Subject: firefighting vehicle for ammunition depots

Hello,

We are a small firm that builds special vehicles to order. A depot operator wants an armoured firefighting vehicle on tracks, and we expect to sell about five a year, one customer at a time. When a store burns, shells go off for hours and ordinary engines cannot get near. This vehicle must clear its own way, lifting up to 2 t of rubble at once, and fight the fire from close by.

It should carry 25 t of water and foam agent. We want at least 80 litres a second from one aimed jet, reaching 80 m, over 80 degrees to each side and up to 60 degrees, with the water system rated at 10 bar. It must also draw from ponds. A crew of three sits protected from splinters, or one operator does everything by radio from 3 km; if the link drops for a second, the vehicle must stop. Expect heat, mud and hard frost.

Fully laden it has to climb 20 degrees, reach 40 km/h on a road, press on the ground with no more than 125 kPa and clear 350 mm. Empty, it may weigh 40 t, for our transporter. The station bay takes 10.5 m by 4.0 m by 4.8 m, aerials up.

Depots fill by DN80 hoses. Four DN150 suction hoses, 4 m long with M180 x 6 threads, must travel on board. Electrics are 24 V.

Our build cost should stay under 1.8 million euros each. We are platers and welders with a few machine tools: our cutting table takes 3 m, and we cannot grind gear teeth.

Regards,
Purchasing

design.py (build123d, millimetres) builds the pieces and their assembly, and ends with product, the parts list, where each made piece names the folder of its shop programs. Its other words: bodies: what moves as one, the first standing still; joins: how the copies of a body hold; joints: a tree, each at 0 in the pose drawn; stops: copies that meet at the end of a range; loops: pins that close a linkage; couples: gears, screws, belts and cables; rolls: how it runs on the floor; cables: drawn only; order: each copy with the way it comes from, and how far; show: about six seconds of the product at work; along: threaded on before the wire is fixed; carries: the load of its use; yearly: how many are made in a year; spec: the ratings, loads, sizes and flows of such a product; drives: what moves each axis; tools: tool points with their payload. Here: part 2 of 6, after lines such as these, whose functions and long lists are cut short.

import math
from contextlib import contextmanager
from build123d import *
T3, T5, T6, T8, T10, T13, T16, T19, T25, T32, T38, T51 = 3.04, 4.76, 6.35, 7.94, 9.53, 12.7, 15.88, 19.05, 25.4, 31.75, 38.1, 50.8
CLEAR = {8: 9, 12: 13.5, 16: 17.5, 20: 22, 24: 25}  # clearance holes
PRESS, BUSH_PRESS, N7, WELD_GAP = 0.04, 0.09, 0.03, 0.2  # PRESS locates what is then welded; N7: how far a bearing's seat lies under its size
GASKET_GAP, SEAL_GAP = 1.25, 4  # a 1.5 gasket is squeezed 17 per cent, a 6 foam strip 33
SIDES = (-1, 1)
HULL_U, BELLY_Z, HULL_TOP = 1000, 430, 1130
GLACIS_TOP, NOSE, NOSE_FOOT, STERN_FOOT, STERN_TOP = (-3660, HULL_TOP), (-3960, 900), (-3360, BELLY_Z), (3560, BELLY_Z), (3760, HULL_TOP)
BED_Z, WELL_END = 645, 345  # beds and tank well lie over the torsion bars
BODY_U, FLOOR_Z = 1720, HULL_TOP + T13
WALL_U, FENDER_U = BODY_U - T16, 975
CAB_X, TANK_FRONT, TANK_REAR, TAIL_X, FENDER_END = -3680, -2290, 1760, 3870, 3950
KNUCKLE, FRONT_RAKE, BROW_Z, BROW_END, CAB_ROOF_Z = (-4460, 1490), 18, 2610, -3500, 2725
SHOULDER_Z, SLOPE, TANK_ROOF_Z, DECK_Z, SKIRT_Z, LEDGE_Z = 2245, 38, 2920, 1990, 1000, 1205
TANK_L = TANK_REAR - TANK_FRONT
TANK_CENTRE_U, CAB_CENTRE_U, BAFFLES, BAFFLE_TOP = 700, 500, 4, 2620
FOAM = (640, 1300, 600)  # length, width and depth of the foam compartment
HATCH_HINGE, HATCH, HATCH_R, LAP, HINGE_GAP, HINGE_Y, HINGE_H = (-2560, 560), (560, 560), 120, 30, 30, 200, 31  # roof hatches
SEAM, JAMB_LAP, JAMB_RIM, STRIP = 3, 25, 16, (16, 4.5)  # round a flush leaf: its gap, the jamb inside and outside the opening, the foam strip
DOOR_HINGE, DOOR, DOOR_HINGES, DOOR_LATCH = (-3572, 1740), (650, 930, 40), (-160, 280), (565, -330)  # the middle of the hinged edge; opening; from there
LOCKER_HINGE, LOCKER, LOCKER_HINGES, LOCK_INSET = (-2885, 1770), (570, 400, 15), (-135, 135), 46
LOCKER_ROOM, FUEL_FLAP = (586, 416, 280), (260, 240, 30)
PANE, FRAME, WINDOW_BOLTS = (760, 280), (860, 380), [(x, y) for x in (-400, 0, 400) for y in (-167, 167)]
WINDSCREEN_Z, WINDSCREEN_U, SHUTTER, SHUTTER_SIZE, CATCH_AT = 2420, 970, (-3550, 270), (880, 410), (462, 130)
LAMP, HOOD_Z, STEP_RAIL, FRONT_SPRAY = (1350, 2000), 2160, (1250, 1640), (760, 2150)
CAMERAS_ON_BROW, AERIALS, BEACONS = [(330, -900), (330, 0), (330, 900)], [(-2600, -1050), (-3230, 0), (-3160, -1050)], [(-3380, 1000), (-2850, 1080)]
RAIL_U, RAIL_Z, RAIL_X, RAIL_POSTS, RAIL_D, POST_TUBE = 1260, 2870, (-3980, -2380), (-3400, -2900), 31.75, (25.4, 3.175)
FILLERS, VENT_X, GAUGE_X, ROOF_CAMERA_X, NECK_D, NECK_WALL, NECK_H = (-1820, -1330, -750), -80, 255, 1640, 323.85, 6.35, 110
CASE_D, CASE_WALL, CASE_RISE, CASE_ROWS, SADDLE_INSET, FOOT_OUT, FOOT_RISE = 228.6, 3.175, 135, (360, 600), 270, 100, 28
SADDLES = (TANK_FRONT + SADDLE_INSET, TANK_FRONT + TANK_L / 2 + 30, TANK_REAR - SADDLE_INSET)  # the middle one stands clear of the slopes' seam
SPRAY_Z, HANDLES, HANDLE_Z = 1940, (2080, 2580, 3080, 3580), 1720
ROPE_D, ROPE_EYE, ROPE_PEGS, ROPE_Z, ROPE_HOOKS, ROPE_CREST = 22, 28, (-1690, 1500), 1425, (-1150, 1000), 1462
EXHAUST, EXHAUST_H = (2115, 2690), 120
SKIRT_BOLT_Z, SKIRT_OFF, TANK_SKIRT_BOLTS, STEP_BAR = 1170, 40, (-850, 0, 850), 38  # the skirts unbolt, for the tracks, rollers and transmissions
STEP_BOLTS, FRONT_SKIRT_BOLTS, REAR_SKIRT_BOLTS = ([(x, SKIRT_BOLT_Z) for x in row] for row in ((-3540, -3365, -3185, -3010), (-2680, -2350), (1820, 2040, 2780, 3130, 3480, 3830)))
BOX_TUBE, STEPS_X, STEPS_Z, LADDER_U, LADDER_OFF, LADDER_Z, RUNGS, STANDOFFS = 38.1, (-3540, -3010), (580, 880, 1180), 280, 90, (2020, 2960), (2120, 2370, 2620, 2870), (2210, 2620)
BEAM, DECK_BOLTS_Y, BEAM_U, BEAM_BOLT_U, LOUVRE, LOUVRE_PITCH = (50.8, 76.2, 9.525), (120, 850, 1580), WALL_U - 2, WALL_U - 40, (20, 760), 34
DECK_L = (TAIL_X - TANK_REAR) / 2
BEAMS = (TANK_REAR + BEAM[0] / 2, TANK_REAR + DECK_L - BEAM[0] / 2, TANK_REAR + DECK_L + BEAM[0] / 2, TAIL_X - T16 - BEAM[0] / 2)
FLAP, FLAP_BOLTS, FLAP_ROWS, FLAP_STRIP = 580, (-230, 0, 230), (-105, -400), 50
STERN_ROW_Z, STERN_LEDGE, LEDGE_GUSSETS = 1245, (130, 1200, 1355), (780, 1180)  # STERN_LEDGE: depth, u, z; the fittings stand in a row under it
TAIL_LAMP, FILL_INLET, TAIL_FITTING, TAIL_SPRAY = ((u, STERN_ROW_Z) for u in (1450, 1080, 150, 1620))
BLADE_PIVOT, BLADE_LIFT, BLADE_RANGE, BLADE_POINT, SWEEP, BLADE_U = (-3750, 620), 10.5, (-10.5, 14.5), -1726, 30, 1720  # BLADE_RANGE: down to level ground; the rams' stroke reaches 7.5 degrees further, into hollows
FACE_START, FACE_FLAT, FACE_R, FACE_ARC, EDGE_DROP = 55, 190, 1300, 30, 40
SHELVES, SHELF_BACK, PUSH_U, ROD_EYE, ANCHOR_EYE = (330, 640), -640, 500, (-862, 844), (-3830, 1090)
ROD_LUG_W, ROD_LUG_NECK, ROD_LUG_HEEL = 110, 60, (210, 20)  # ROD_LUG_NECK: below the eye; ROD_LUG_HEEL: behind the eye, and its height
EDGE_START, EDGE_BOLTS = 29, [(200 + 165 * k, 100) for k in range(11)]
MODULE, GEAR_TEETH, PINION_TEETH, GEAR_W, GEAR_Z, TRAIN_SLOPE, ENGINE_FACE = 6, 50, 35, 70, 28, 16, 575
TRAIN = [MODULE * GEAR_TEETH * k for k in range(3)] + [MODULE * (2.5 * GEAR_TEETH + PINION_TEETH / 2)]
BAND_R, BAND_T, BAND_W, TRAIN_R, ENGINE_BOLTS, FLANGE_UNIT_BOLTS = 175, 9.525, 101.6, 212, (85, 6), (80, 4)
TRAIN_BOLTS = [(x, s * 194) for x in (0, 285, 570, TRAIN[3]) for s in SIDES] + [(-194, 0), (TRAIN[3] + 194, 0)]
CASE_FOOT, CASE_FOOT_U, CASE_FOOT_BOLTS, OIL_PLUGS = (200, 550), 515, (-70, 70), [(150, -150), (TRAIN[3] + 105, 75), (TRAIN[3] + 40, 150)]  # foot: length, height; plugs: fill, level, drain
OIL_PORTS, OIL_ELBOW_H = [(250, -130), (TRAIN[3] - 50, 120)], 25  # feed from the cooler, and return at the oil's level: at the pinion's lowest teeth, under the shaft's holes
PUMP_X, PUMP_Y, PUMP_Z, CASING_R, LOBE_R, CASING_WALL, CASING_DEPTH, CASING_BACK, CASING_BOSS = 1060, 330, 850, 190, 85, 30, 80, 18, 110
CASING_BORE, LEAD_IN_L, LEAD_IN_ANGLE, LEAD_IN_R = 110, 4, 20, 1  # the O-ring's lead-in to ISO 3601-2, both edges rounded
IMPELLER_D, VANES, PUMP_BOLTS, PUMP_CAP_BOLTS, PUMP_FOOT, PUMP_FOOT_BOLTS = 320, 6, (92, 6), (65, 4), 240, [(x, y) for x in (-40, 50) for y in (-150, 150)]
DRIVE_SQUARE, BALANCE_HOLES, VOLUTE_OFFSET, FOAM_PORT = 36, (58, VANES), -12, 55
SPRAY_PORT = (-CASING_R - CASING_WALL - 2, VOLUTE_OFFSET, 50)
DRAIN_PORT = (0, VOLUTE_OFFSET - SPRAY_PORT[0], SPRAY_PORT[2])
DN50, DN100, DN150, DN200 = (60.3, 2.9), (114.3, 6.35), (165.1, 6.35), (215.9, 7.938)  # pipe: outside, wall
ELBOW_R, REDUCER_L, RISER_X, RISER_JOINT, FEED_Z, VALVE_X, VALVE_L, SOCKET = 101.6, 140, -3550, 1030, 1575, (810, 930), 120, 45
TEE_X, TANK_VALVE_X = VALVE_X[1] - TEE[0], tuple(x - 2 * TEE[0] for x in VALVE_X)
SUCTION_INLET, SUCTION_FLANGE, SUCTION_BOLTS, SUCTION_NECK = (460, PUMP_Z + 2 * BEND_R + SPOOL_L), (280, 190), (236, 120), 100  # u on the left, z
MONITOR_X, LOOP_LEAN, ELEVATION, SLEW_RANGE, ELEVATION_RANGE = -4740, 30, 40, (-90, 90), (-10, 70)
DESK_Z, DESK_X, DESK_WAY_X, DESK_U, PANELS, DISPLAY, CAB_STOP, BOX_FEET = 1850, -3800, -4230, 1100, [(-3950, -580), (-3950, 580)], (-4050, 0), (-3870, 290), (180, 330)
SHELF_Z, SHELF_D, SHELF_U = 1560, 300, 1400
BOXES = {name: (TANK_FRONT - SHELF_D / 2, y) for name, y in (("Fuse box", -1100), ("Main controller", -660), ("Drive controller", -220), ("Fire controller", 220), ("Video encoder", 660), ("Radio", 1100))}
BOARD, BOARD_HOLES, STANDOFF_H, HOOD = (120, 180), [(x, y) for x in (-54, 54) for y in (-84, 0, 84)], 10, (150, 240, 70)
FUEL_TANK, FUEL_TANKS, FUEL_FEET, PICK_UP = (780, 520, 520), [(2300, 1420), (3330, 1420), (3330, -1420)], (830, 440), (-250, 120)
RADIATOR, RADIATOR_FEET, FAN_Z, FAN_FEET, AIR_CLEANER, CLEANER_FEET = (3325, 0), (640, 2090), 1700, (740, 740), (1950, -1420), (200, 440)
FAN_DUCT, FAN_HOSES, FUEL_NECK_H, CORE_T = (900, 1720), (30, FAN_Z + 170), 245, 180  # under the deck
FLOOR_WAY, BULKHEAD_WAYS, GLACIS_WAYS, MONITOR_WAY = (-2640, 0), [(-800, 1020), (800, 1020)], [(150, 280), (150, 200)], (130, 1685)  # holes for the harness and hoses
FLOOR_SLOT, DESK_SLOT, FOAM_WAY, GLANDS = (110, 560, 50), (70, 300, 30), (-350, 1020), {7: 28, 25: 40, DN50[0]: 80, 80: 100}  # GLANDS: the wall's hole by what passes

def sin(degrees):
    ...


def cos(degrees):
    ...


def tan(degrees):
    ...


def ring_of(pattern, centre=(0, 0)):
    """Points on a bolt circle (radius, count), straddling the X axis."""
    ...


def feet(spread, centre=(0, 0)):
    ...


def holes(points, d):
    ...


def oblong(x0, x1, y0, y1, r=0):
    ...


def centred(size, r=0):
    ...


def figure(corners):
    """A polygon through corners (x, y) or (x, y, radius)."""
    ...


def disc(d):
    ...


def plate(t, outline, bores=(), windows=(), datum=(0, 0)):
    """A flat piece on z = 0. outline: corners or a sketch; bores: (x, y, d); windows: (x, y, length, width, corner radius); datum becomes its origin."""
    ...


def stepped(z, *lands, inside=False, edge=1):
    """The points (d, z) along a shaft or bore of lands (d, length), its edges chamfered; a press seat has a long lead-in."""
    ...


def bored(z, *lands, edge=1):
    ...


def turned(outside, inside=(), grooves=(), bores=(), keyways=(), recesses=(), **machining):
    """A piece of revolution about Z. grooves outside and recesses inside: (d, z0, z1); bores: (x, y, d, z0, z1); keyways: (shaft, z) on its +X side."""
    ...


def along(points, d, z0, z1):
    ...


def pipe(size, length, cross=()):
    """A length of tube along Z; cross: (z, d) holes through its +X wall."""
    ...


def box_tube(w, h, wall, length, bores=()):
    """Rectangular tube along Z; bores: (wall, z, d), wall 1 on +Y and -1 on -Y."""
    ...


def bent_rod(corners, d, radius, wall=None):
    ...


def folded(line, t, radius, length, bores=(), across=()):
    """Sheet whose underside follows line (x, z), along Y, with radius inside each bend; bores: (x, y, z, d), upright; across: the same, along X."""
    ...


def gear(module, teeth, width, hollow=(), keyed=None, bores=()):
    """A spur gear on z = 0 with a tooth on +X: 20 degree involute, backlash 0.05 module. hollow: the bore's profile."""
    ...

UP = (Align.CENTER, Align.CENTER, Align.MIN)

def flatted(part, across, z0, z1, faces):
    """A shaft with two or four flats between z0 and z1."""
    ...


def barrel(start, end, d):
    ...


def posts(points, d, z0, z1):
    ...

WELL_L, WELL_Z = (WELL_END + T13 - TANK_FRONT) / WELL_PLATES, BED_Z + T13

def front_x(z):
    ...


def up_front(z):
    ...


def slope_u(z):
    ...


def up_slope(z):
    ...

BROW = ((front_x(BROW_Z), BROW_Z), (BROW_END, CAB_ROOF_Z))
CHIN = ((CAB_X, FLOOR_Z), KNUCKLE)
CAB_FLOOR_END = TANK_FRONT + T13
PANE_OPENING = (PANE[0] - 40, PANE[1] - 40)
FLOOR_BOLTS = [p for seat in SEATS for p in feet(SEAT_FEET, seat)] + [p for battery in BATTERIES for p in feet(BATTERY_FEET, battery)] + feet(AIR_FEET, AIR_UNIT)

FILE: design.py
def make_cab_fender():
    return plate(T13, oblong(CAB_X, CAB_FLOOR_END, FENDER_U, WALL_U), holes([p for p in FLOOR_BOLTS if p[1] > FENDER_U], 12), datum=(CAB_X, 0))


def make_cab_side():
    outline = [(CAB_X, HULL_TOP), (TANK_FRONT, HULL_TOP), (TANK_FRONT, SHOULDER_Z), (front_x(SHOULDER_Z), SHOULDER_Z), KNUCKLE, (CAB_X, FLOOR_Z)]
    windows = [(x + opening[0] / 2, z, *opening) for (x, z), opening in ((DOOR_HINGE, DOOR), (LOCKER_HINGE, LOCKER))]
    return plate(T16, outline, holes(STEP_BOLTS + FRONT_SKIRT_BOLTS, 12), windows, (CAB_X, HULL_TOP))


def make_chin_plate():
    return plate(T16, oblong(0, math.dist(*CHIN), 0, WALL_U))


def make_front_centre_plate():
    feed = up_front(FEED_Z) - T16 / 2 * tan(FRONT_RAKE)
    bores = [(up_front(MONITOR_WAY[1]), s * MONITOR_WAY[0], 30) for s in SIDES]
    return plate(T16, oblong(0, up_front(BROW_Z), -CAB_CENTRE_U, CAB_CENTRE_U), bores, [(up_front(WINDSCREEN_Z), 0, *PANE_OPENING[::-1], 30), (feed, 0, 126, DN100[0] + WELD_GAP, DN100[0] / 2)])


def make_front_outer_plate():
    outline = [(0, CAB_CENTRE_U), (up_front(BROW_Z), CAB_CENTRE_U), (up_front(BROW_Z), slope_u(BROW_Z)), (up_front(SHOULDER_Z), WALL_U), (0, WALL_U)]
    return plate(T16, outline, [(up_front(z), u, 20) for u, z in (LAMP, FRONT_SPRAY)], [(up_front(WINDSCREEN_Z), WINDSCREEN_U, *PANE_OPENING[::-1], 30)])


def make_cab_slope():
    outline = [(front_x(SHOULDER_Z), 0), (TANK_FRONT, 0), (TANK_FRONT, up_slope(CAB_ROOF_Z)), (BROW_END, up_slope(CAB_ROOF_Z)), (BROW[0][0], up_slope(BROW_Z))]
    return plate(T16, outline, windows=[(*SHUTTER, *PANE_OPENING, 30)], datum=(TANK_FRONT, 0))


def make_brow_plate():
    length = math.dist(*BROW)
    return plate(T16, [(0, -slope_u(BROW_Z)), (length, -slope_u(CAB_ROOF_Z)), (length, slope_u(CAB_ROOF_Z)), (0, slope_u(BROW_Z))], holes(CAMERAS_ON_BROW, 20))


def make_cab_roof():
    hatches = [(HATCH_HINGE[0] - HINGE_GAP - LAP - HATCH[0] / 2, s * HATCH_HINGE[1], *HATCH, HATCH_R) for s in SIDES]
    bores = holes(AERIALS + [(x, s * u) for x, u in BEACONS for s in SIDES], 20) + [(x, s * RAIL_U, d + WELD_GAP) for s in SIDES for x, d in ((RAIL_X[1], RAIL_D), *[(x, POST_TUBE[0]) for x in RAIL_POSTS])]
    return plate(T16, oblong(BROW_END, TANK_FRONT, -slope_u(CAB_ROOF_Z), slope_u(CAB_ROOF_Z)), bores, hatches, (BROW_END, 0))


def make_window_frame():
    return plate(T25, centred(FRAME, 40), holes(WINDOW_BOLTS, 12), [(0, 0, PANE[0] + 6, PANE[1] + 6, 23)])


def make_window_bezel():
    return plate(T6, centred(FRAME, 40), holes(WINDOW_BOLTS, CLEAR[12]), [(0, 0, *PANE_OPENING, 30)])


def make_windscreen_cover():
    """It comes off for road runs; M12x25 bolts then hold the bezel."""
    return plate(T13, centred(FRAME, 40), holes(WINDOW_BOLTS, CLEAR[12]))


def make_side_window_frame():
    return plate(T25, centred(SHUTTER_SIZE, 30), windows=[(0, 0, PANE[0] + 6, PANE[1] + 6, 23)])


def make_window_shutter():
    return plate(T13, centred(SHUTTER_SIZE, 30))


def inset(opening, by):
    """An opening (length, width, corner radius), drawn in all round."""
    return opening[0] - 2 * by, opening[1] - 2 * by, max(opening[2] - by, 8)


def border(t, opening, outer, inner):
    """A flat frame that lies between two insets of an opening."""
    length, width, r = inset(opening, outer)
    return plate(t, centred((length, width), r), windows=[(0, 0, *inset(opening, inner))])


def foam_strip(opening):
    return border(STRIP[1], opening, 2 * SEAM, 2 * SEAM + STRIP[0])


def make_shutter_seal():
    return foam_strip((*SHUTTER_SIZE, 30))


def make_armoured_pane():
    return plate(24, centred(PANE, 20))


HATCH_LATCH, DISH_D, DISH_DEPTH = HINGE_GAP + LAP + HATCH[0] - 60, 110, 28


def make_roof_hatch():
    return plate(T16, oblong(HINGE_GAP, HINGE_GAP + HATCH[0] + 2 * LAP, -HATCH[1] / 2 - LAP, HATCH[1] / 2 + LAP, 70), [(HATCH_LATCH, 0, 19.3)])


def make_hatch_seal():
    middle = HINGE_GAP + LAP + HATCH[0] / 2
    return plate(6, centred([v + 44 for v in HATCH], HATCH_R + 22), windows=[(0, 0, HATCH[0] + 12, HATCH[1] + 12, HATCH_R + 6)], datum=(-middle, 0))


def flush_leaf(t, opening, bore):
    """It lies in its opening with an even gap; the origin is the middle of the opening's hinged edge."""
    length, width, r = inset(opening, SEAM)
    return plate(t, oblong(SEAM, SEAM + length, -width / 2, width / 2, r), [bore])


def make_cab_door():
    return flush_leaf(T13, DOOR, (*DOOR_LATCH, DISH_D + WELD_GAP))


def make_door_jamb():
    return border(T19, DOOR, -JAMB_RIM, JAMB_LAP)


def make_door_seal():
    return foam_strip(DOOR)


LATCH_HANDLE = dict(corners=[(0, -T16 - 30), (0, 70), (130, 70)], d=19.05, radius=32)
TONGUE_L, TONGUE_HANDLE, TONGUE_W, TONGUE_RAMP = 90, 105, 44, (3, 20)  # ramp: rise, angle
DISH_FLOOR = T16 + T19 - DISH_DEPTH - 0.2
LATCH_DISH = dict(outside=stepped(-DISH_DEPTH - DISH_FLOOR, (DISH_D, DISH_FLOOR + DISH_DEPTH)), inside=bored(-DISH_DEPTH - DISH_FLOOR, (19.3, DISH_FLOOR), (DISH_D - 10, DISH_DEPTH)))  # the door's handle lies sunk in it
LATCH_SPINDLE, LATCH_BAR = (19.05, 31), (15.875, 80)  # diameter, length
CAM_DEPTH, CAM_W, CAM_RAMP, LOCK_SQUARE = T16 + T6, 28, (1.5, 20), 10


def make_latch_dish():
    return turned(**LATCH_DISH)


def make_latch_spindle():
    return plate(LATCH_SPINDLE[1], disc(LATCH_SPINDLE[0]))


def make_latch_bar():
    return plate(LATCH_BAR[1], disc(LATCH_BAR[0]))


def make_latch_handle():
    return bent_rod(**LATCH_HANDLE)


def make_latch_collar():
    return plate(T8, disc(48), [(0, 0, 19.4)])


def ramped(blank, t, width, ramp):
    """A tongue's ramps draw the door on to the seal, whose push then holds it."""
    rise, angle = ramp
    with BuildPart() as tongue:
        add(blank)
        with BuildSketch(Plane.YZ):
            Polygon((width / 2, t - rise), (width / 2, t), (width / 2 - rise / tan(angle), t), align=None)
            mirror(about=Plane.YZ)
        extrude(amount=140, both=True, mode=Mode.SUBTRACT)
    return tongue.part


def make_latch_tongue():
    """The long end is the inside handle; turned down, it passes over the door's sill."""
    return ramped(plate(T10, oblong(-TONGUE_HANDLE, TONGUE_L, -TONGUE_W / 2, TONGUE_W / 2, 10), [(0, 0, 19.4)]), T10, TONGUE_W, TONGUE_RAMP)


def make_lock_cam():
    return ramped(plate(T5, oblong(-CAM_W / 2, 40, -CAM_W / 2, CAM_W / 2, 8), windows=[(0, 0, LOCK_SQUARE + 0.3, LOCK_SQUARE + 0.3, 1)]), T5, CAM_W, CAM_RAMP)


def make_locker_panel():
    return flush_leaf(T13, LOCKER, (LOCKER[0] - LOCK_INSET, 0, 20))


def make_locker_jamb():
    return plate(T6, centred(inset(LOCKER, -JAMB_RIM), 5), windows=[(0, 0, *inset(LOCKER, JAMB_LAP))])


def make_locker_seal():
    return foam_strip(LOCKER)


LOCKER_LINE = [(-LOCKER_ROOM[0] / 2, 0), (-LOCKER_ROOM[0] / 2, LOCKER_ROOM[2]), (LOCKER_ROOM[0] / 2, LOCKER_ROOM[2]), (LOCKER_ROOM[0] / 2, 0)]


def make_locker_shell():
    return folded(LOCKER_LINE, T3, 6, LOCKER_ROOM[1])


def make_locker_end():
    return plate(T3, [(x, z, 6 * (z > 0)) for x, z in LOCKER_LINE])


def make_lamp_hood():
    return plate(T13, [(0, -170), (500, -110, 60), (500, 110, 60), (0, 170)])


def make_hood_gusset():
    return plate(T10, [(0, 0), (400, 0), (400, -15), (110 * tan(FRONT_RAKE), -110)])


def make_front_step():
    return plate(T19, [(0, -190), (410, -190, 70), (410, 190, 70), (0, 190)], windows=[(205, 0, 350, 320, 40)])


def roof_z(x):
    """The cab roof's outer face."""
    rise = (BROW[1][1] - BROW[0][1]) / (BROW[1][0] - BROW[0][0])
    return CAB_ROOF_Z + T16 if x > BROW_END else BROW[0][1] + rise * (x - BROW[0][0]) + T16 * math.hypot(1, rise)


BROW_SLOPE = math.degrees(math.atan2(BROW[1][1] - BROW[0][1], BROW[1][0] - BROW[0][0]))
RAIL_LEG = (RAIL_Z - roof_z(RAIL_X[0])) * cos(BROW_SLOPE)
ROOF_RAIL = dict(corners=[(RAIL_LEG * sin(BROW_SLOPE), -RAIL_LEG * cos(BROW_SLOPE)), (0, 0), (RAIL_X[1] - RAIL_X[0], 0), (RAIL_X[1] - RAIL_X[0], CAB_ROOF_Z - RAIL_Z)], d=RAIL_D, radius=65)
RAIL_POST_L = RAIL_Z - RAIL_D / 2 - CAB_ROOF_Z


def make_roof_rail():
    return bent_rod(**ROOF_RAIL)


def make_rail_post():
    return pipe(POST_TUBE, RAIL_POST_L)


MAST_H, PEDESTAL_H, MAST_TUBE = 470, 330, (88.9, 5.5)


def make_aerial_mast():
    return pipe(MAST_TUBE, MAST_H)


def make_aerial_pedestal():
    return pipe(MAST_TUBE, PEDESTAL_H)


def make_mast_cap():
    return plate(T16, disc(104), [(0, 0, 20)])


def make_console_desk():
    bolts = [p for centre in (*PANELS, DISPLAY) for p in feet(BOX_FEET, centre)]
    return plate(T10, oblong(front_x(DESK_Z + T10), DESK_X, -DESK_U, DESK_U), holes(bolts, 8) + [(*CAB_STOP, 20)], [(DESK_WAY_X, 0, *DESK_SLOT)], (DESK_X, 0))


def make_desk_bracket():
    return plate(T10, [(0, 0), (450, 0), (450, -20), (-160 * tan(FRONT_RAKE), -160)])


def make_equipment_shelf():
    return plate(T10, oblong(TANK_FRONT - SHELF_D, TANK_FRONT, -SHELF_U, SHELF_U), holes([p for centre in BOXES.values() for p in feet(BOX_FEET, centre)], 8), datum=(TANK_FRONT, 0))


def make_shelf_bracket():
    return plate(T10, [(0, 0), (SHELF_D - 30, 0), (SHELF_D - 30, -20), (0, -140)])


HOOD_LINE = [(-HOOD[0] / 2 - 32, 0), (-HOOD[0] / 2, 0), (-HOOD[0] / 2, HOOD[2]), (HOOD[0] / 2, HOOD[2]), (HOOD[0] / 2, 0), (HOOD[0] / 2 + 32, 0)]
HOOD_T, HOOD_L, HOOD_WAYS = 1.52, BOX_FEET[1] + 40, (-45, 0, 45)


def make_controller_base():
    return plate(T6, centred((HOOD[0] + 64, HOOD_L), 6), holes(BOARD_HOLES, 3) + holes(feet(BOX_FEET), CLEAR[8]))


def make_controller_cover():
    return folded(HOOD_LINE, HOOD_T, 2, HOOD_L, [(x, y, 0, CLEAR[8]) for x, y in feet(BOX_FEET)])


def make_controller_end():
    return plate(HOOD_T, [(-HOOD[0] / 2, 0), (HOOD[0] / 2, 0), (HOOD[0] / 2, HOOD[2], 3), (-HOOD[0] / 2, HOOD[2], 3)], [(x, HOOD[2] / 2, 25) for x in HOOD_WAYS])


def make_fire_control_board():
    return plate(1.6, centred(BOARD), holes(BOARD_HOLES, 3.2))


# ======================================================================== tank and engine bay

ROOF_U, BAY_L = slope_u(TANK_ROOF_Z), TANK_L / 3
BAFFLE_PITCH = TANK_L / (BAFFLES + 1)
SPINE_L = (TANK_REAR - T13 - TANK_FRONT - BAFFLE_PITCH) / 2


def make_tank_fender():
    return plate(T13, oblong(0, (TANK_REAR - CAB_FLOOR_END) / 2, FENDER_U, WALL_U))


def make_pump_room_roof():
    return plate(T13, oblong(0, TANK_REAR - WELL_END, -FENDER_U, FENDER_U))


def tank_side(spray_x):
    return plate(T16, oblong(0, BAY_L, 0, SHOULDER_Z - HULL_TOP), [(spray_x, SPRAY_Z - HULL_TOP, 20)])


def make_tank_end_side():
    return tank_side(SADDLE_INSET)


def make_tank_middle_side():
    return tank_side(SADDLES[1] - TANK_FRONT - BAY_L)


def make_tank_slope():
    return plate(T16, oblong(0, TANK_L / 2, 0, up_slope(TANK_ROOF_Z)))


def make_tank_wall_centre():
    return plate(T13, oblong(-TANK_CENTRE_U, TANK_CENTRE_U, FLOOR_Z, TANK_ROOF_Z), datum=(0, FLOOR_Z))


def tank_wall_wing(bores):
    return plate(T13, [(TANK_CENTRE_U, FLOOR_Z), (WALL_U, FLOOR_Z), (WALL_U, SHOULDER_Z), (ROOF_U, TANK_ROOF_Z), (TANK_CENTRE_U, TANK_ROOF_Z)], bores, datum=(0, FLOOR_Z))


RING_MAIN, ROOF_LEAD, FILL_WAY = (1640, SPRAY_Z - 110), (900, 2680), (FILL_INLET[0], 1400)
CAB_MAIN = (RING_MAIN[0], SHOULDER_Z - 20)  # in the cab it runs over door and locker


def make_tank_front_wing():
    return tank_wall_wing([(*CAB_MAIN, GLANDS[25]), (*ROOF_LEAD, GLANDS[7])])


def make_tank_rear_wing():
    return tank_wall_wing([(*RING_MAIN, GLANDS[25]), (*FILL_WAY, GLANDS[80])])


def tank_roof(bay):
    x0 = TANK_FRONT + bay * BAY_L
    bores = [(x, 0, 300) for x in FILLERS] + [(VENT_X, 0, 100), (GAUGE_X, 0, 20), (ROOF_CAMERA_X, 0, 20)]
    return plate(T13, oblong(x0, x0 + BAY_L, -ROOF_U, ROOF_U), [b for b in bores if x0 < b[0] < x0 + BAY_L], datum=(x0, 0))


def make_tank_front_roof():
    return tank_roof(0)


def make_tank_middle_roof():
    return tank_roof(1)


def make_tank_rear_roof():
    return tank_roof(2)


def make_cross_baffle():
    outline = [(T5 / 2, FLOOR_Z), (WALL_U - 90, FLOOR_Z), (WALL_U, FLOOR_Z + 90), (WALL_U, SHOULDER_Z), (slope_u(BAFFLE_TOP), BAFFLE_TOP), (T5 / 2, BAFFLE_TOP)]
    return plate(T5, outline, [(950, 1750, 520), (*RING_MAIN, 40)], datum=(0, FLOOR_Z))


def make_long_baffle():
    return plate(T5, oblong(0, SPINE_L, 0, BAFFLE_TOP - FLOOR_Z), [(SPINE_L * k / 4, 600, 520) for k in (1, 3)])


FOAM_LINE = [(-FOAM[1] / 2, 0), (-FOAM[1] / 2, -FOAM[2]), (FOAM[1] / 2, -FOAM[2]), (FOAM[1] / 2, 0)]


def make_foam_trough():
    return folded(FOAM_LINE, T3, 6, FOAM[0], [(FOAM_WAY[0], 0, -FOAM[2], GLANDS[DN50[0]])])


def make_foam_trough_end():
    return plate(T3, [(-FOAM[1] / 2 - 6, 0), (-FOAM[1] / 2 - 6, -FOAM[2] - 6), (FOAM[1] / 2 + 6, -FOAM[2] - 6), (FOAM[1] / 2 + 6, 0)])


FILLER_SPIGOT, CASE_SPIGOT = NECK_D - 2 * NECK_WALL - 3, CASE_D - 2 * CASE_WALL - 2.2  # room for the raw tubes' bores
FILLER_LID = dict(outside=stepped(-40, (FILLER_SPIGOT, 40), (345, 16))[:-2] + [(345, 16), (300, 40), (180, 54)])
CASE_LID = dict(outside=stepped(-36, (CASE_SPIGOT, 36), (CASE_D + 4, 8)))
LID_SCREW_Z, WING_SCREW_L = 20, 20


def screwed_lid(profile, d):
    with BuildPart() as cap:
        add(turned(**profile))
        with Locations((d / 2, 0, -LID_SCREW_Z)):
            Cylinder(4, 44, rotation=(0, 90, 0), mode=Mode.SUBTRACT)
    return cap.part


def make_filler_neck():
    return pipe((NECK_D, NECK_WALL), NECK_H, [(NECK_H - LID_SCREW_Z, CLEAR[8])])


def make_filler_lid():
    return screwed_lid(FILLER_LID, FILLER_SPIGOT)


def make_hose_case():
    return pipe((CASE_D, CASE_WALL), TANK_L, [(TANK_L - LID_SCREW_Z, CLEAR[8])])


def make_hose_case_end():
    return plate(T5, disc(CASE_D + 4))


def make_hose_case_lid():
    return screwed_lid(CASE_LID, CASE_SPIGOT)


SADDLE_BOLTS = [(CASE_ROWS[0] - FOOT_OUT, FOOT_RISE), (CASE_ROWS[1] + FOOT_OUT, FOOT_RISE)]


def make_case_saddle():
    """A low web that is welded under both cases of a side."""
    with BuildPart() as saddle:
        with BuildSketch():
            with Locations((sum(CASE_ROWS) / 2, FOOT_RISE)):
                RectangleRounded(CASE_ROWS[1] - CASE_ROWS[0] + 2 * FOOT_OUT + 44, 44, 16)
            with Locations(*[(v, CASE_RISE) for v in CASE_ROWS]):
                Circle(CASE_D / 2, mode=Mode.SUBTRACT)
            with Locations(*SADDLE_BOLTS):
                Circle(CLEAR[12] / 2, mode=Mode.SUBTRACT)
        extrude(amount=T8)
    return saddle.part


def make_case_foot():
    return plate(T16, [(-26, -FOOT_RISE), (26, -FOOT_RISE), (20, 20, 16), (-20, 20, 16)], [(0, 0, 12)])


SKIRT_LINE = [(0, 1340 - SKIRT_Z), (SKIRT_OFF, LEDGE_Z - SKIRT_Z), (SKIRT_OFF, 0)]
SKIRT_BOSS = dict(outside=stepped(0, (30, SKIRT_OFF)))


def make_tank_skirt():
    return folded(SKIRT_LINE, T5, 8, TANK_L / 2 - 2, across=[(SKIRT_OFF, y, SKIRT_BOLT_Z - SKIRT_Z, CLEAR[12]) for y in TANK_SKIRT_BOLTS])


def make_skirt_boss():
    return turned(**SKIRT_BOSS, bores=[(0, 0, 12, SKIRT_OFF - 22, SKIRT_OFF)])

def make_front_skirt():
    return plate(T6, [(-3930, SKIRT_Z), (TANK_FRONT, SKIRT_Z), (TANK_FRONT, LEDGE_Z), (-3630, LEDGE_Z)], holes(STEP_BOLTS + FRONT_SKIRT_BOLTS, CLEAR[12]), datum=(TANK_FRONT, SKIRT_Z))


def make_rear_skirt():
    notch = [(EXHAUST[1] + 20, LEDGE_Z), (EXHAUST[1] + 20, FLOOR_Z - 3, 20), (EXHAUST[0] - 20, FLOOR_Z - 3, 20), (EXHAUST[0] - 20, LEDGE_Z)]
    return plate(T6, [(TANK_REAR, SKIRT_Z), (TAIL_X - 60, SKIRT_Z), (TAIL_X, HULL_TOP), (TAIL_X, LEDGE_Z), *notch, (TANK_REAR, LEDGE_Z)], holes(REAR_SKIRT_BOLTS, CLEAR[12]), datum=(TAIL_X, SKIRT_Z))


MUDGUARD = ((-3905, SKIRT_Z), (-3660, HULL_TOP - T6 * 0.9))


def make_front_mudguard():
    return plate(T6, oblong(0, math.dist(*MUDGUARD), HULL_U + 20, BODY_U))


def make_cab_steps():
    """They come off for the idler and the first road wheel."""
    (x0, x1), half = STEPS_X, STEP_BAR / 2
    windows = [((x0 + x1) / 2, (a + b - 20 * (b == STEPS_Z[-1])) / 2, x1 - x0 - STEP_BAR, b - a - STEP_BAR - 20 * (b == STEPS_Z[-1]), 20) for a, b in zip(STEPS_Z, STEPS_Z[1:])]
    return plate(T25, oblong(x0 - half, x1 + half, STEPS_Z[0] - half, STEPS_Z[-1] + half, 15), holes(STEP_BOLTS, CLEAR[12]), windows, (x0, STEPS_Z[0]))


def make_ladder_stile():
    return box_tube(BOX_TUBE, BOX_TUBE, 3.175, LADDER_Z[1] - LADDER_Z[0])


def make_ladder_rung():
    return box_tube(BOX_TUBE, BOX_TUBE, 3.175, 2 * LADDER_U - BOX_TUBE)


def make_ladder_standoff():
    return plate(T19, [(0, -40), (LADDER_OFF, -25), (LADDER_OFF, 25), (0, 40)])


GRAB_HANDLE = dict(corners=[(-70, 0), (-70, 55), (70, 55), (70, 0)], d=15.875, radius=25)
ROPE_PEG = dict(outside=stepped(0, (40, ROPE_EYE - 0.5)))
ROPE_HOOK = dict(corners=[(0, 0), (32, 0), (56, 30)], d=12.7, radius=20)


def make_grab_handle():
    return bent_rod(**GRAB_HANDLE)


def make_rope_hook():
    return bent_rod(**ROPE_HOOK)


def make_rope_peg():
    return turned(**ROPE_PEG, bores=[(0, 0, 20, 0, ROPE_EYE)])


def bay_side(windows):
    return plate(T16, oblong(TANK_REAR, TAIL_X, HULL_TOP, DECK_Z - T13), holes(REAR_SKIRT_BOLTS, 12), windows, (TANK_REAR, HULL_TOP))


def make_left_bay_side():
    return bay_side([(sum(EXHAUST) / 2, FLOOR_Z + EXHAUST_H / 2, EXHAUST[1] - EXHAUST[0], EXHAUST_H, 40)])


def make_right_bay_side():
    return bay_side([])


def rear_fender(s):
    bolts = [p for tank in FUEL_TANKS for p in feet(FUEL_FEET, tank)] + feet(RADIATOR_FEET, RADIATOR) + feet(CLEANER_FEET, AIR_CLEANER)
    return plate(T13, oblong(TANK_REAR, FENDER_END, s * FENDER_U, s * WALL_U), holes([p for p in bolts if p[1] * s > 0], 12), datum=(TANK_REAR, 0))


def make_left_rear_fender():
    return rear_fender(-1)


def make_right_rear_fender():
    return rear_fender(1)


STERN_SHELF_X = 3720


def make_stern_shelf():
    return plate(T13, oblong(0, TAIL_X - STERN_SHELF_X, -FENDER_U, FENDER_U))


INLET_BOLTS = (70, 4)


def tail_half(more=()):
    bores = holes((TAIL_LAMP, TAIL_FITTING, TAIL_SPRAY), 20) + [(*FILL_INLET, 82), *more] + holes(ring_of(INLET_BOLTS, FILL_INLET), 12)
    return plate(T16, oblong(0, WALL_U, FLOOR_Z, DECK_Z - T13), bores, datum=(0, FLOOR_Z))


def make_tail_plate():
    return tail_half()


def make_inlet_tail_plate():
    return tail_half([(*SUCTION_INLET, DN150[0] + 1), *holes(feet(SUCTION_BOLTS, SUCTION_INLET), 12)])


def make_stern_ledge():
    depth, u, _ = STERN_LEDGE
    return plate(T13, [(0, -u), (depth, -u, 30), (depth, u, 30), (0, u)])


def make_ledge_gusset():
    return plate(T10, [(0, 0), (100, 0), (100, -20), (20, -150), (0, -150)])


BEAM_HOLES = [(e, BEAM_U + s * u) for s in SIDES for e, u in [(1, u) for u in DECK_BOLTS_Y] + [(-1, BEAM_BOLT_U)]]  # top or bottom wall, place


def make_deck_beam():
    return box_tube(*BEAM, 2 * BEAM_U, [(e, z, 8) for e, z in BEAM_HOLES])


def make_beam_seat():
    return plate(T13, oblong(-24, 24, BEAM_BOLT_U - WALL_U - 20, 0), [(0, BEAM_BOLT_U - WALL_U, CLEAR[8])])


def deck_cover(bay, slots, tanks=()):
    """tanks: the fuel tanks that are filled through it."""
    x0 = TANK_REAR + bay * DECK_L
    bolts = [(x, u) for x in BEAMS[2 * bay:2 * bay + 2] for u in DECK_BOLTS_Y]
    grille = [(x0 + DECK_L / 2 + (k - (slots - 1) / 2) * LOUVRE_PITCH, 450, *LOUVRE, 9) for k in range(slots)]
    return plate(T13, oblong(x0 + 1, x0 + DECK_L - 1, 1, BODY_U), holes(bolts, CLEAR[8]), grille + [(*tank, *FUEL_FLAP) for tank in tanks], (x0, 0))


def make_inlet_deck_cover():
    return deck_cover(0, 17)


def make_filler_deck_cover():
    return deck_cover(0, 17, FUEL_TANKS[:1])


def make_outlet_deck_cover():
    return deck_cover(1, 25, FUEL_TANKS[1:2])


def make_fuel_flap():
    return flush_leaf(T10, FUEL_FLAP, (FUEL_FLAP[0] - LOCK_INSET, 0, 20))


def make_fuel_flap_jamb():
    return border(T10, FUEL_FLAP, -JAMB_RIM, JAMB_LAP)


def make_fuel_flap_seal():
    return foam_strip(FUEL_FLAP)


FAN_DUCT_Z = FAN_Z + 12
FAN_DUCT_H = DECK_Z - T13 - SEAL_GAP - FAN_DUCT_Z
FAN_DUCT_LINE = [(-FAN_DUCT[0] / 2, FAN_DUCT_H), (-FAN_DUCT[0] / 2, 0), (FAN_DUCT[0] / 2, 0), (FAN_DUCT[0] / 2, FAN_DUCT_H)]
FAN_DUCT_HOLES, FAN_DUCT_WAYS = [(0, 0, 716), *holes(feet(FAN_FEET), CLEAR[12])], [(s * FAN_HOSES[0], FAN_HOSES[1] - FAN_DUCT_Z, 40) for s in SIDES]


def make_fan_duct():
    """It leads all of the fan's air to the outlet grille."""
    return folded(FAN_DUCT_LINE, T3, 6, FAN_DUCT[1], [(x, y, 0, d) for x, y, d in FAN_DUCT_HOLES], [(-FAN_DUCT[0] / 2, *hole) for hole in FAN_DUCT_WAYS])


def make_fan_duct_end():
    half = FAN_DUCT[0] / 2 - T3
    return plate(T3, [(-half, FAN_DUCT_H), (-half, T3, 6), (half, T3, 6), (half, FAN_DUCT_H)])


def make_fan_duct_seal():
    return border(6, (*FAN_DUCT, 0), -5, 9)


EXHAUST_LINE = [(0, 0), (0, EXHAUST_H), (EXHAUST[1] - EXHAUST[0], EXHAUST_H), (EXHAUST[1] - EXHAUST[0], 0)]
DUCT_L, DUCT_PORTS = 660, (215, 410)


def make_exhaust_duct():
    return folded(EXHAUST_LINE, T5, 8, DUCT_L)


def make_exhaust_duct_end():
    return plate(T5, oblong(-T5, EXHAUST[1] - EXHAUST[0] + T5, 0, EXHAUST_H + T5), [(x, EXHAUST_H / 2, 92) for x in DUCT_PORTS])


def make_flap_bracket():
    return plate(T13, oblong(-FLAP / 2, FLAP / 2, FLAP_ROWS[0] - FLAP_STRIP / 2, 0), [(y, FLAP_ROWS[0], 12) for y in FLAP_BOLTS])


def make_mud_flap():
    return plate(10, oblong(-FLAP / 2, FLAP / 2, FLAP_ROWS[1] - FLAP_STRIP / 2, FLAP_ROWS[0] + FLAP_STRIP / 2, 5), [(y, z, CLEAR[12]) for y in FLAP_BOLTS for z in FLAP_ROWS])


def make_flap_strip():
    return plate(T5, centred((FLAP, FLAP_STRIP), 5), [(y, 0, CLEAR[12]) for y in FLAP_BOLTS])


def make_flap_weight():
    return plate(T13, centred((FLAP, FLAP_STRIP), 5), [(y, 0, 12) for y in FLAP_BOLTS])


FUEL_LINE = [(-FUEL_TANK[0] / 2, 0), (-FUEL_TANK[0] / 2, FUEL_TANK[2]), (FUEL_TANK[0] / 2, FUEL_TANK[2]), (FUEL_TANK[0] / 2, 0)]


def make_fuel_tank_shell():
    return folded(FUEL_LINE, T3, 6, FUEL_TANK[1], [(0, 0, FUEL_TANK[2], 80), (*PICK_UP, FUEL_TANK[2], 30)])


def make_fuel_tank_end():
    return plate(T3, [(x, z, 6 * (z > 0)) for x, z in FUEL_LINE])


def make_fuel_tank_base():
    return plate(T13, centred((FUEL_FEET[0] + 50, FUEL_TANK[1] + 30), 15), holes(feet(FUEL_FEET), CLEAR[12]))


# ======================================================================== blade

def face_at(s):
    """Run, height and slope of the mouldboard's face, s along it from its lower edge."""
    start = (EDGE_DROP * cos(FACE_START) + T19 / sin(FACE_START), EDGE_DROP * sin(FACE_START))
    flat, slope = min(s, FACE_FLAT), FACE_START + math.degrees(max(s - FACE_FLAT, 0) / FACE_R)
    return start[0] + flat * cos(FACE_START) + FACE_R * (sin(slope) - sin(FACE_START)), start[1] + flat * sin(FACE_START) + FACE_R * (cos(FACE_START) - cos(slope)), slope


FACE_L = FACE_FLAT + FACE_R * math.radians(FACE_ARC)


def behind(s, depth):
    run, height, slope = face_at(s)
    return run + depth * sin(slope), height - depth * cos(slope)


def wing_ends(s):
    """How far along the wing it meets the prow and the end plate."""
    return (T25 / 2 + behind(s, T16)[0] * sin(SWEEP)) / cos(SWEEP), (BLADE_U + behind(s, 0)[0] * sin(SWEEP)) / cos(SWEEP)


def blade_x(run, u):
    return BLADE_POINT + run / cos(SWEEP) + u * tan(SWEEP)


def back_run(z):
    return next(behind(s / 10, T16)[0] for s in range(10 * int(FACE_L)) if behind(s / 10, T16)[1] >= z)


def wing(way):
    """X across the wing to the rear, Y along it (way: its sign), Z up."""
    with BuildPart() as board:
        with BuildSketch(Plane.XZ):
            with BuildLine():
                for depth in (0, T16):
                    Line(behind(0, depth), behind(FACE_FLAT, depth))
                    ThreePointArc(*[behind(s, depth) for s in (FACE_FLAT, (FACE_FLAT + FACE_L) / 2, FACE_L)])
                for s in (0, FACE_L):
                    Line(behind(s, 0), behind(s, T16))
            make_face()
        extrude(amount=2400, dir=(0, way, 0))
        for end, far in ((0, -10), (1, 2410)):
            cuts = []
            for s in [-10 + (FACE_L + 20) * k / 12 for k in range(13)]:
                (x0, z0), (x1, z1), y = behind(s, -5), behind(s, T16 + 5), way * wing_ends(s)[end]
                cuts.append(Wire.make_polygon([(x0, y, z0), (x1, y, z1), (x1, way * far, z1), (x0, way * far, z0)]))
            add(Solid.make_loft(cuts), mode=Mode.SUBTRACT)
        for length, s in EDGE_BOLTS:
            add(barrel(*[(x, way * length, z) for x, z in (behind(s, -1), behind(s, T16 + 1))], CLEAR[16]), mode=Mode.SUBTRACT)
    return board.part


def make_left_blade_wing():
    return wing(-1)


def make_right_blade_wing():
    return wing(1)


EDGE_W, EDGE_BEVEL = FACE_FLAT + EDGE_DROP, 35


def cutting_edge(way):
    """X along the wing, Y up its face, Z out of it; the front is bevelled."""
    lean = cos(FACE_START) * tan(SWEEP)
    ends = [(EDGE_START, 0), (BLADE_U / cos(SWEEP), 0), (BLADE_U / cos(SWEEP) + EDGE_W * lean, EDGE_W), (EDGE_START + EDGE_W * lean, EDGE_W)]
    with BuildPart() as edge:
        add(plate(T19, [(way * x, y) for x, y in ends], [(way * x, EDGE_DROP + s, 16) for x, s in EDGE_BOLTS]))
        with BuildSketch(Plane.YZ):
            Polygon((0, 3), ((T19 - 3) / tan(EDGE_BEVEL), T19), (0, T19), align=None)
        extrude(amount=2400, both=True, mode=Mode.SUBTRACT)
    return edge.part


def make_left_cutting_edge():
    return cutting_edge(1)


def make_right_cutting_edge():
    return cutting_edge(-1)


def blade_profile(u, depth):
    return [(blade_x(behind(s, depth)[0], u), behind(s, depth)[1]) for s in (0, FACE_FLAT, (FACE_FLAT + FACE_L) / 2, FACE_L)]


def blade_rib(t, u, back):
    """An upright plate that stands a little proud of the face; back: its corners behind, from the top down."""
    front = blade_profile(u, -12)
    with BuildPart() as rib:
        with BuildSketch():
            with BuildLine():
                ThreePointArc(*front[1:])
                Polyline(front[3], *back, front[0], front[1])
            make_face()
        extrude(amount=t, dir=(0, 0, 1))
    return rib.part


def make_blade_prow():
    return blade_rib(T25, 0, blade_profile(0, T16 + 24)[::-1])


def make_blade_end_plate():
    top = blade_profile(BLADE_U, -12)[3]
    return blade_rib(T16, BLADE_U, [(top[0] + 70, top[1]), (top[0] + 90, 560), (top[0] - 90, 145), (blade_profile(BLADE_U, 0)[0][0] + 90, 85)])


def blade_shelf(z):
    run = back_run(z + T13)
    nose, tip = blade_x(run, 90), blade_x(run, BLADE_U)
    return plate(T13, [(nose + 40, 0), (nose + 40, 60), (nose, 90), (tip, BLADE_U), (tip + 70, BLADE_U), (SHELF_BACK, PUSH_U + 150), (SHELF_BACK, 0)])


def make_lower_blade_shelf():
    return blade_shelf(SHELVES[0])


def make_upper_blade_shelf():
    return blade_shelf(SHELVES[1])


BLADE_BUSH = dict(outside=stepped(0, (75 + BUSH_PRESS, T51)), inside=bored(0, (60 + BUSH_PRESS, T51)), bore=57.15)  # its bore closes to 60 H9 as it is pressed in
PIN_GRIP, PIVOT_GRIP = T51 + 2 * T25 + 2, T51 + 2 * T38 + 2
PIVOT_PIN = dict(outside=stepped(-10, (80, 10), (59.94, PIVOT_GRIP + 10)), grooves=[(57, PIVOT_GRIP + 0.5, PIVOT_GRIP + 2.65)])  # H9/f8
RAM_PIN = dict(outside=stepped(-8, (56, 8), (39.9, PIN_GRIP + 8)), grooves=[(37.5, PIN_GRIP + 0.5, PIN_GRIP + 2.5)])
ARM_CLAMPS = [(-780, 420), (-780, 560), (-200, 600)]


def make_push_arm():
    z = BLADE_PIVOT[1]
    outline = [(-900, SHELVES[0] + T13), (SHELF_BACK + 20, SHELVES[0] + T13), (78, z - 62, 66), (78, z + 78, 72), (SHELF_BACK + 20, SHELVES[1]), (-900, SHELVES[1])]
    return plate(T51, outline, [(0, z, 75), *holes(ARM_CLAMPS, 9)], datum=(0, z))


def make_blade_bush():
    return turned(**BLADE_BUSH)


def over(point, a, b):
    """How far along the line a to b, and how far to its left, a point lies."""
    u, w = (Vector(*b) - Vector(*a)).normalized(), Vector(*point) - Vector(*a)
    return w.dot(u), u.cross(w).Z


def lug(height, width, d, t=T25):
    """Its eye is the origin, its foot lies at x = -height."""
    r = min(width / 2 - 1, d / 2 + 36)
    return plate(t, [(-height, -width / 2), (r, -width / 2, r), (r, width / 2, r), (-height, width / 2)], [(0, 0, d)])


def make_pivot_lug():
    """Its foot is bevelled on the side away from the push arm; the weld stands out by 6 at most, clear of the nose cover."""
    return lug(over(BLADE_PIVOT, NOSE_FOOT, NOSE)[1], 148, 60, T38)


def make_anchor_lug():
    return lug(over(ANCHOR_EYE, NOSE, GLACIS_TOP)[1], 96, 40)


def make_rod_lug():
    """Its heel runs back along the push arm and spreads the ram's moment over the shelf; its neck clears the closed ram."""
    foot, half, (heel, rise) = SHELVES[1] + T13 - ROD_EYE[1], ROD_LUG_W / 2, ROD_LUG_HEEL
    r = half - 1
    return plate(T25, [(foot, -heel), (foot + rise, -heel), (-ROD_LUG_NECK, -half, r), (r, -half, r), (r, half, r), (foot, half)], [(0, 0, 40)])


def make_blade_pivot_pin():
    return turned(**PIVOT_PIN)


def make_ram_pin():
    return turned(**RAM_PIN)


# ======================================================================== gear train

TRAIN_T = 2 * T13 + BAND_W + GASKET_GAP
GEAR_BLANKS = {teeth: stepped(0, (MODULE * (teeth + 2), GEAR_W), edge=0) for teeth in (GEAR_TEETH, PINION_TEETH)}
ENGINE_BORE, PINION_BORE, IDLER_BORE = bored(0, (69.92, GEAR_W)), bored(0, (70, GEAR_W)), bored(0, (110 - N7, 27), (98, GEAR_W - 54), (110 - N7, 27))
IDLER_AXLE = dict(outside=stepped(0, (64, GEAR_Z), (50, TRAIN_T - GEAR_Z - 1)))
AXLE_SPACER = dict(outside=stepped(0, (64, TRAIN_T - T13 - GEAR_Z - GEAR_W)), inside=bored(0, (50.2, TRAIN_T - T13 - GEAR_Z - GEAR_W)))
SHAFT_KEYS = (-98, GEAR_Z + GEAR_W / 2, 225)
PINION_SHAFT = dict(outside=stepped(-135, (69.98, 135 + GEAR_Z - 12), (84, 12), (70 + BUSH_PRESS, GEAR_W), (69.98, 262 - GEAR_Z - GEAR_W)), keyways=[(70, z) for z in SHAFT_KEYS])


def train_plate(bores):
    with BuildSketch() as outline:
        with Locations((TRAIN[3] / 2, 0)):
            SlotCenterToCenter(TRAIN[3], 2 * TRAIN_R)
    return plate(T13, outline.sketch, bores + [(TRAIN[3], 0, 90)] + holes(ring_of(FLANGE_UNIT_BOLTS, (TRAIN[3], 0)), 12))


def make_gear_case_back():
    return train_plate([(0, 0, 96), *holes(ring_of(ENGINE_BOLTS), CLEAR[12]), *holes(TRAIN_BOLTS, 12), *[(x, 0, 64.3) for x in TRAIN[1:3]]])


def make_gear_case_cover():
    return train_plate([*holes(TRAIN_BOLTS, CLEAR[12]), *holes(OIL_PLUGS, 12), *holes(OIL_PORTS, 20), *[(x, 0, 50.3) for x in TRAIN[1:3]]])


def make_gear_case_gasket():
    with BuildSketch() as strip:
        with Locations((TRAIN[3] / 2, 0)):
            SlotCenterToCenter(TRAIN[3], 2 * BAND_R + BAND_T + 6)
            SlotCenterToCenter(TRAIN[3], 2 * BAND_R - BAND_T - 6, mode=Mode.SUBTRACT)
    return plate(1.5, strip.sketch)


def make_axle_cap():
    return plate(T5, disc(70))


def make_gear_case_foot():
    """It takes the train's reaction, 5.7 kN m, off the engine's flange."""
    return plate(T16, oblong(-CASE_FOOT[0] / 2, CASE_FOOT[0] / 2, -35, ENGINE_FACE - CASE_FOOT_U), [(x, 0, CLEAR[20]) for x in CASE_FOOT_BOLTS])


CASE_REST_H = CASE_FOOT[1] - BELLY_Z - T19


def make_gear_case_rest():
    with BuildPart() as rest:
        add(plate(T51, oblong(-CASE_FOOT[0] / 2, CASE_FOOT[0] / 2, -CASE_REST_H, 0)))
        with Locations(*[(x, 0, T51 / 2) for x in CASE_FOOT_BOLTS]):
            Cylinder(10, 60, rotation=(90, 0, 0), mode=Mode.SUBTRACT)
    return rest.part


def make_gear_case_band():
    with BuildPart() as band:
        with BuildSketch():
            with Locations((TRAIN[3] / 2, 0)):
                SlotCenterToCenter(TRAIN[3], 2 * BAND_R + BAND_T)
                SlotCenterToCenter(TRAIN[3], 2 * BAND_R - BAND_T, mode=Mode.SUBTRACT)
                Rectangle(TRAIN[3] * 2, 4 * BAND_R, align=(Align.MIN, Align.CENTER), mode=Mode.SUBTRACT)
        extrude(amount=BAND_W / 2, both=True)
    return band.part


def make_engine_gear():
    return gear(MODULE, GEAR_TEETH, GEAR_W, ENGINE_BORE, 70)


def make_idler_gear():
    return gear(MODULE, GEAR_TEETH, GEAR_W, IDLER_BORE)


def make_output_pinion():
    return gear(MODULE, PINION_TEETH, GEAR_W, PINION_BORE, 70)


def make_idler_axle():
    return turned(**IDLER_AXLE)


def make_axle_spacer():
    return turned(**AXLE_SPACER)


def make_pinion_shaft():
    return turned(**PINION_SHAFT)


# ======================================================================== pump and pipes

def volute(grow):
    """The casing's inside, grown outward: a circle about the impeller that runs out into the delivery lobe."""
    big, small, centre = CASING_R + grow, LOBE_R + grow, Vector(0, VOLUTE_OFFSET)
    lobe = Vector(PUMP_Y, 0)
    heading, spread = math.degrees(math.atan2(-centre.Y, PUMP_Y)), math.degrees(math.acos((big - small) / (lobe - centre).length))
    on = lambda c, r, a: c + Vector(r * cos(heading + a), r * sin(heading + a))
    return Wire([Edge.make_three_point_arc(on(centre, big, spread), on(centre, big, 180), on(centre, big, -spread)), Edge.make_line(on(centre, big, -spread), on(lobe, small, -spread)),
                 Edge.make_three_point_arc(on(lobe, small, -spread), on(lobe, small, 0), on(lobe, small, spread)), Edge.make_line(on(lobe, small, spread), on(centre, big, spread))])


COVER_BOLTS = [(round(p.X, 1), round(p.Y, 1)) for p in (volute(CASING_WALL / 2) @ (k / 14) for k in range(14))]
CASING_PARTING = CASING_DEPTH + CASING_BACK / 2


def casing_casting(stock=0):
    """The open face lies on z = 0."""
    with BuildPart() as casing:
        for z0, z1, g0, g1, mode in ((-stock, CASING_PARTING, CASING_WALL, CASING_WALL + 2, Mode.ADD), (CASING_PARTING, CASING_DEPTH + CASING_BACK, CASING_WALL + 2, CASING_WALL + 1, Mode.ADD), (-stock, CASING_DEPTH, 0, -3, Mode.SUBTRACT)):
            add(Solid.make_loft([Pos(0, 0, z0) * volute(g0), Pos(0, 0, z1) * volute(g1)], ruled=True), mode=mode)
        with Locations((0, 0, CASING_DEPTH + CASING_BACK)):
            Cone(114, 114 - (CASING_BOSS + stock - CASING_DEPTH - CASING_BACK) / 4, CASING_BOSS + stock - CASING_DEPTH - CASING_BACK, align=UP)
        fillet(casing.edges().filter_by_position(Axis.Z, CASING_DEPTH - 1, CASING_DEPTH + 1), 8)
        fillet(casing.edges().filter_by(lambda e: e.geom_type == GeomType.CIRCLE and abs(e.radius - 114) < 0.01), 5)
    return casing.part


def casing_bore():
    """Half the section (r, z) of the bore that takes the bearing housing and its O-ring."""
    r, mouth, top = CASING_BORE / 2, CASING_BORE / 2 + LEAD_IN_L * tan(LEAD_IN_ANGLE), CASING_BOSS + 1
    return figure([(0, 0), (r, 0), (r, CASING_BOSS - LEAD_IN_L, LEAD_IN_R), (mouth, CASING_BOSS, LEAD_IN_R), (mouth + 5, CASING_BOSS), (mouth + 5, top), (0, top)])


def make_pump_casing():
    section = casing_bore()
    with BuildPart() as casing:
        add(casing_casting())
        with BuildSketch(Plane.XZ):
            add(section)
        revolve(axis=Axis.Z, mode=Mode.SUBTRACT)
        add(posts(COVER_BOLTS, 12, 0, 26) + posts(ring_of(PUMP_BOLTS), 12, CASING_BOSS - 19, CASING_BOSS), mode=Mode.SUBTRACT)
        add([barrel(port, (0, VOLUTE_OFFSET, port[2]), 20) for port in (SPRAY_PORT, DRAIN_PORT)], mode=Mode.SUBTRACT)
    return casing.part


def volute_face(grow):
    return Face(volute(grow))


def make_pump_cover():
    return plate(T19, volute_face(CASING_WALL + 4), holes(COVER_BOLTS, CLEAR[12]) + [(0, 0, 180), (PUMP_Y, 0, 150)])


def make_pump_gasket():
    return plate(1.5, volute_face(CASING_WALL) - volute_face(0), holes(COVER_BOLTS, CLEAR[12]))


IMPELLER_HUB, IMPELLER_BACK = (34, 78), (46, 58)


def impeller_casting(stock=0):
    """Open vanes on a back plate; it turns anticlockwise about Z, and they trail."""
    r, (front, back) = IMPELLER_D / 2, IMPELLER_BACK
    spiral = [(72, 0), (114, -48), (r - 10, -82)]

    def vane(z, t):
        edge = lambda way: [Vector((rad + way * t / 2) * cos(a + way * t / 6), (rad + way * t / 2) * sin(a + way * t / 6), z) for rad, a in spiral]
        a, b = edge(-1), edge(1)
        a[0], b[0], a[2], b[2] = (p + (p - q).normalized() * t / 2 for p, q in ((a[0], a[1]), (b[0], b[1]), (a[2], a[1]), (b[2], b[1])))
        return Wire([Edge.make_three_point_arc(*a), Edge.make_line(a[2], b[2]), Edge.make_three_point_arc(*b[::-1]), Edge.make_line(b[0], a[0])])

    with BuildPart() as impeller:
        with BuildSketch(Plane.XZ):
            Polygon((0, IMPELLER_HUB[0] - stock), (38 - stock / 3, IMPELLER_HUB[0] - stock), (44, front), (r - 0.3, front), (r, (front + back) / 2), (r - 0.3, back), (46, back), (40 - stock * 0.3, IMPELLER_HUB[1] + stock), (0, IMPELLER_HUB[1] + stock), align=None)
        revolve(axis=Axis.Z)
        with PolarLocations(0, VANES):
            add(Solid.make_loft([vane(0, 6), vane(front, 9)], ruled=True))
    return impeller.part


def make_impeller():
    with BuildPart() as impeller:
        add(impeller_casting())
        with BuildSketch():
            RectangleRounded(DRIVE_SQUARE, DRIVE_SQUARE, 3)
            with Locations(*ring_of(BALANCE_HOLES)):
                Circle(7)
        extrude(amount=90, mode=Mode.SUBTRACT)
    return impeller.part


PUMP_BEARINGS, PUMP_END, PUMP_KEY_Z, O_RING, O_RING_GROOVE = (180, 263), 385, 354, 3.53, (104.3, 98, 102.7)
SEAL_L = 47.5  # EN 12756, fitted between the impeller's hub and its shoulder
SEAL_SHOULDER = IMPELLER_HUB[1] + SEAL_L + 0.05
BEARING_HOUSING = dict(outside=stepped(CASING_DEPTH + 4, (109.95, CASING_BOSS - CASING_DEPTH - 4), (216, 18), (150, PUMP_BEARINGS[1] + 27 - CASING_BOSS - 18)),
                       inside=bored(CASING_DEPTH + 4, (70 - N7, SEAL_SHOULDER - CASING_DEPTH - 4), (63.5, PUMP_BEARINGS[0] - 10 - SEAL_SHOULDER), (96, 10), (110, PUMP_BEARINGS[1] + 27 - PUMP_BEARINGS[0])), grooves=[O_RING_GROOVE], bore=63.5)
PUMP_SHAFT = dict(outside=stepped(IMPELLER_HUB[0] + 1, (48, IMPELLER_HUB[1] - IMPELLER_HUB[0] - 1), (50, PUMP_BEARINGS[0] + 27 - IMPELLER_HUB[1]), (60, PUMP_BEARINGS[1] - PUMP_BEARINGS[0] - 27), (50, 47), (44.97, PUMP_END - PUMP_BEARINGS[1] - 47)),
                  keyways=[(45, PUMP_KEY_Z)])
WEEP_Z = 150


def make_pump_bearing_housing():
    with BuildPart() as housing:
        add(turned(**BEARING_HOUSING, bores=along(ring_of(PUMP_BOLTS), CLEAR[12], CASING_BOSS, CASING_BOSS + 18) + along(ring_of(PUMP_CAP_BOLTS), 8, PUMP_BEARINGS[1] + 9, PUMP_BEARINGS[1] + 27)))
        add(barrel((0, 0, WEEP_Z), (0, 80, WEEP_Z), 8), mode=Mode.SUBTRACT)
    return housing.part


def make_pump_shaft():
    return flatted(turned(**PUMP_SHAFT, bores=[(0, 0, 12, IMPELLER_HUB[0], IMPELLER_HUB[0] + 27)]), DRIVE_SQUARE - 0.1, *IMPELLER_HUB, 4)


def make_impeller_washer():
    return plate(T8, disc(66), [(0, 0, CLEAR[12])])


def make_pump_bearing_cap():
    return plate(T10, disc(154), [(0, 0, 96), *holes(ring_of(PUMP_CAP_BOLTS), CLEAR[8])])


FOOT_H = PUMP_Z - WELL_Z - T13


def make_pump_pedestal():
    return plate(T19, figure([(-72, 36), (72, 36), (110, FOOT_H), (-110, FOOT_H)]) - disc(150))


def make_pump_foot():
    return plate(T13, oblong(-65, 75, -180, 180, 15), holes(PUMP_FOOT_BOLTS, CLEAR[12]))


STUB_L = PUMP_X - GASKET_GAP - T19 - VALVE_X[1]
MAIN_X = RISER_X + ELBOW_R + REDUCER_L
FEED_L, RISER_L, NIPPLE_L = RISER_X - MONITOR_X - 2 * ELBOW_R, FEED_Z - ELBOW_R - RISER_JOINT - 2, RISER_JOINT - 2 - PUMP_Z - ELBOW_R
TANK_OUTLET_L = TANK_VALVE_X[0] - WELL_END + 20
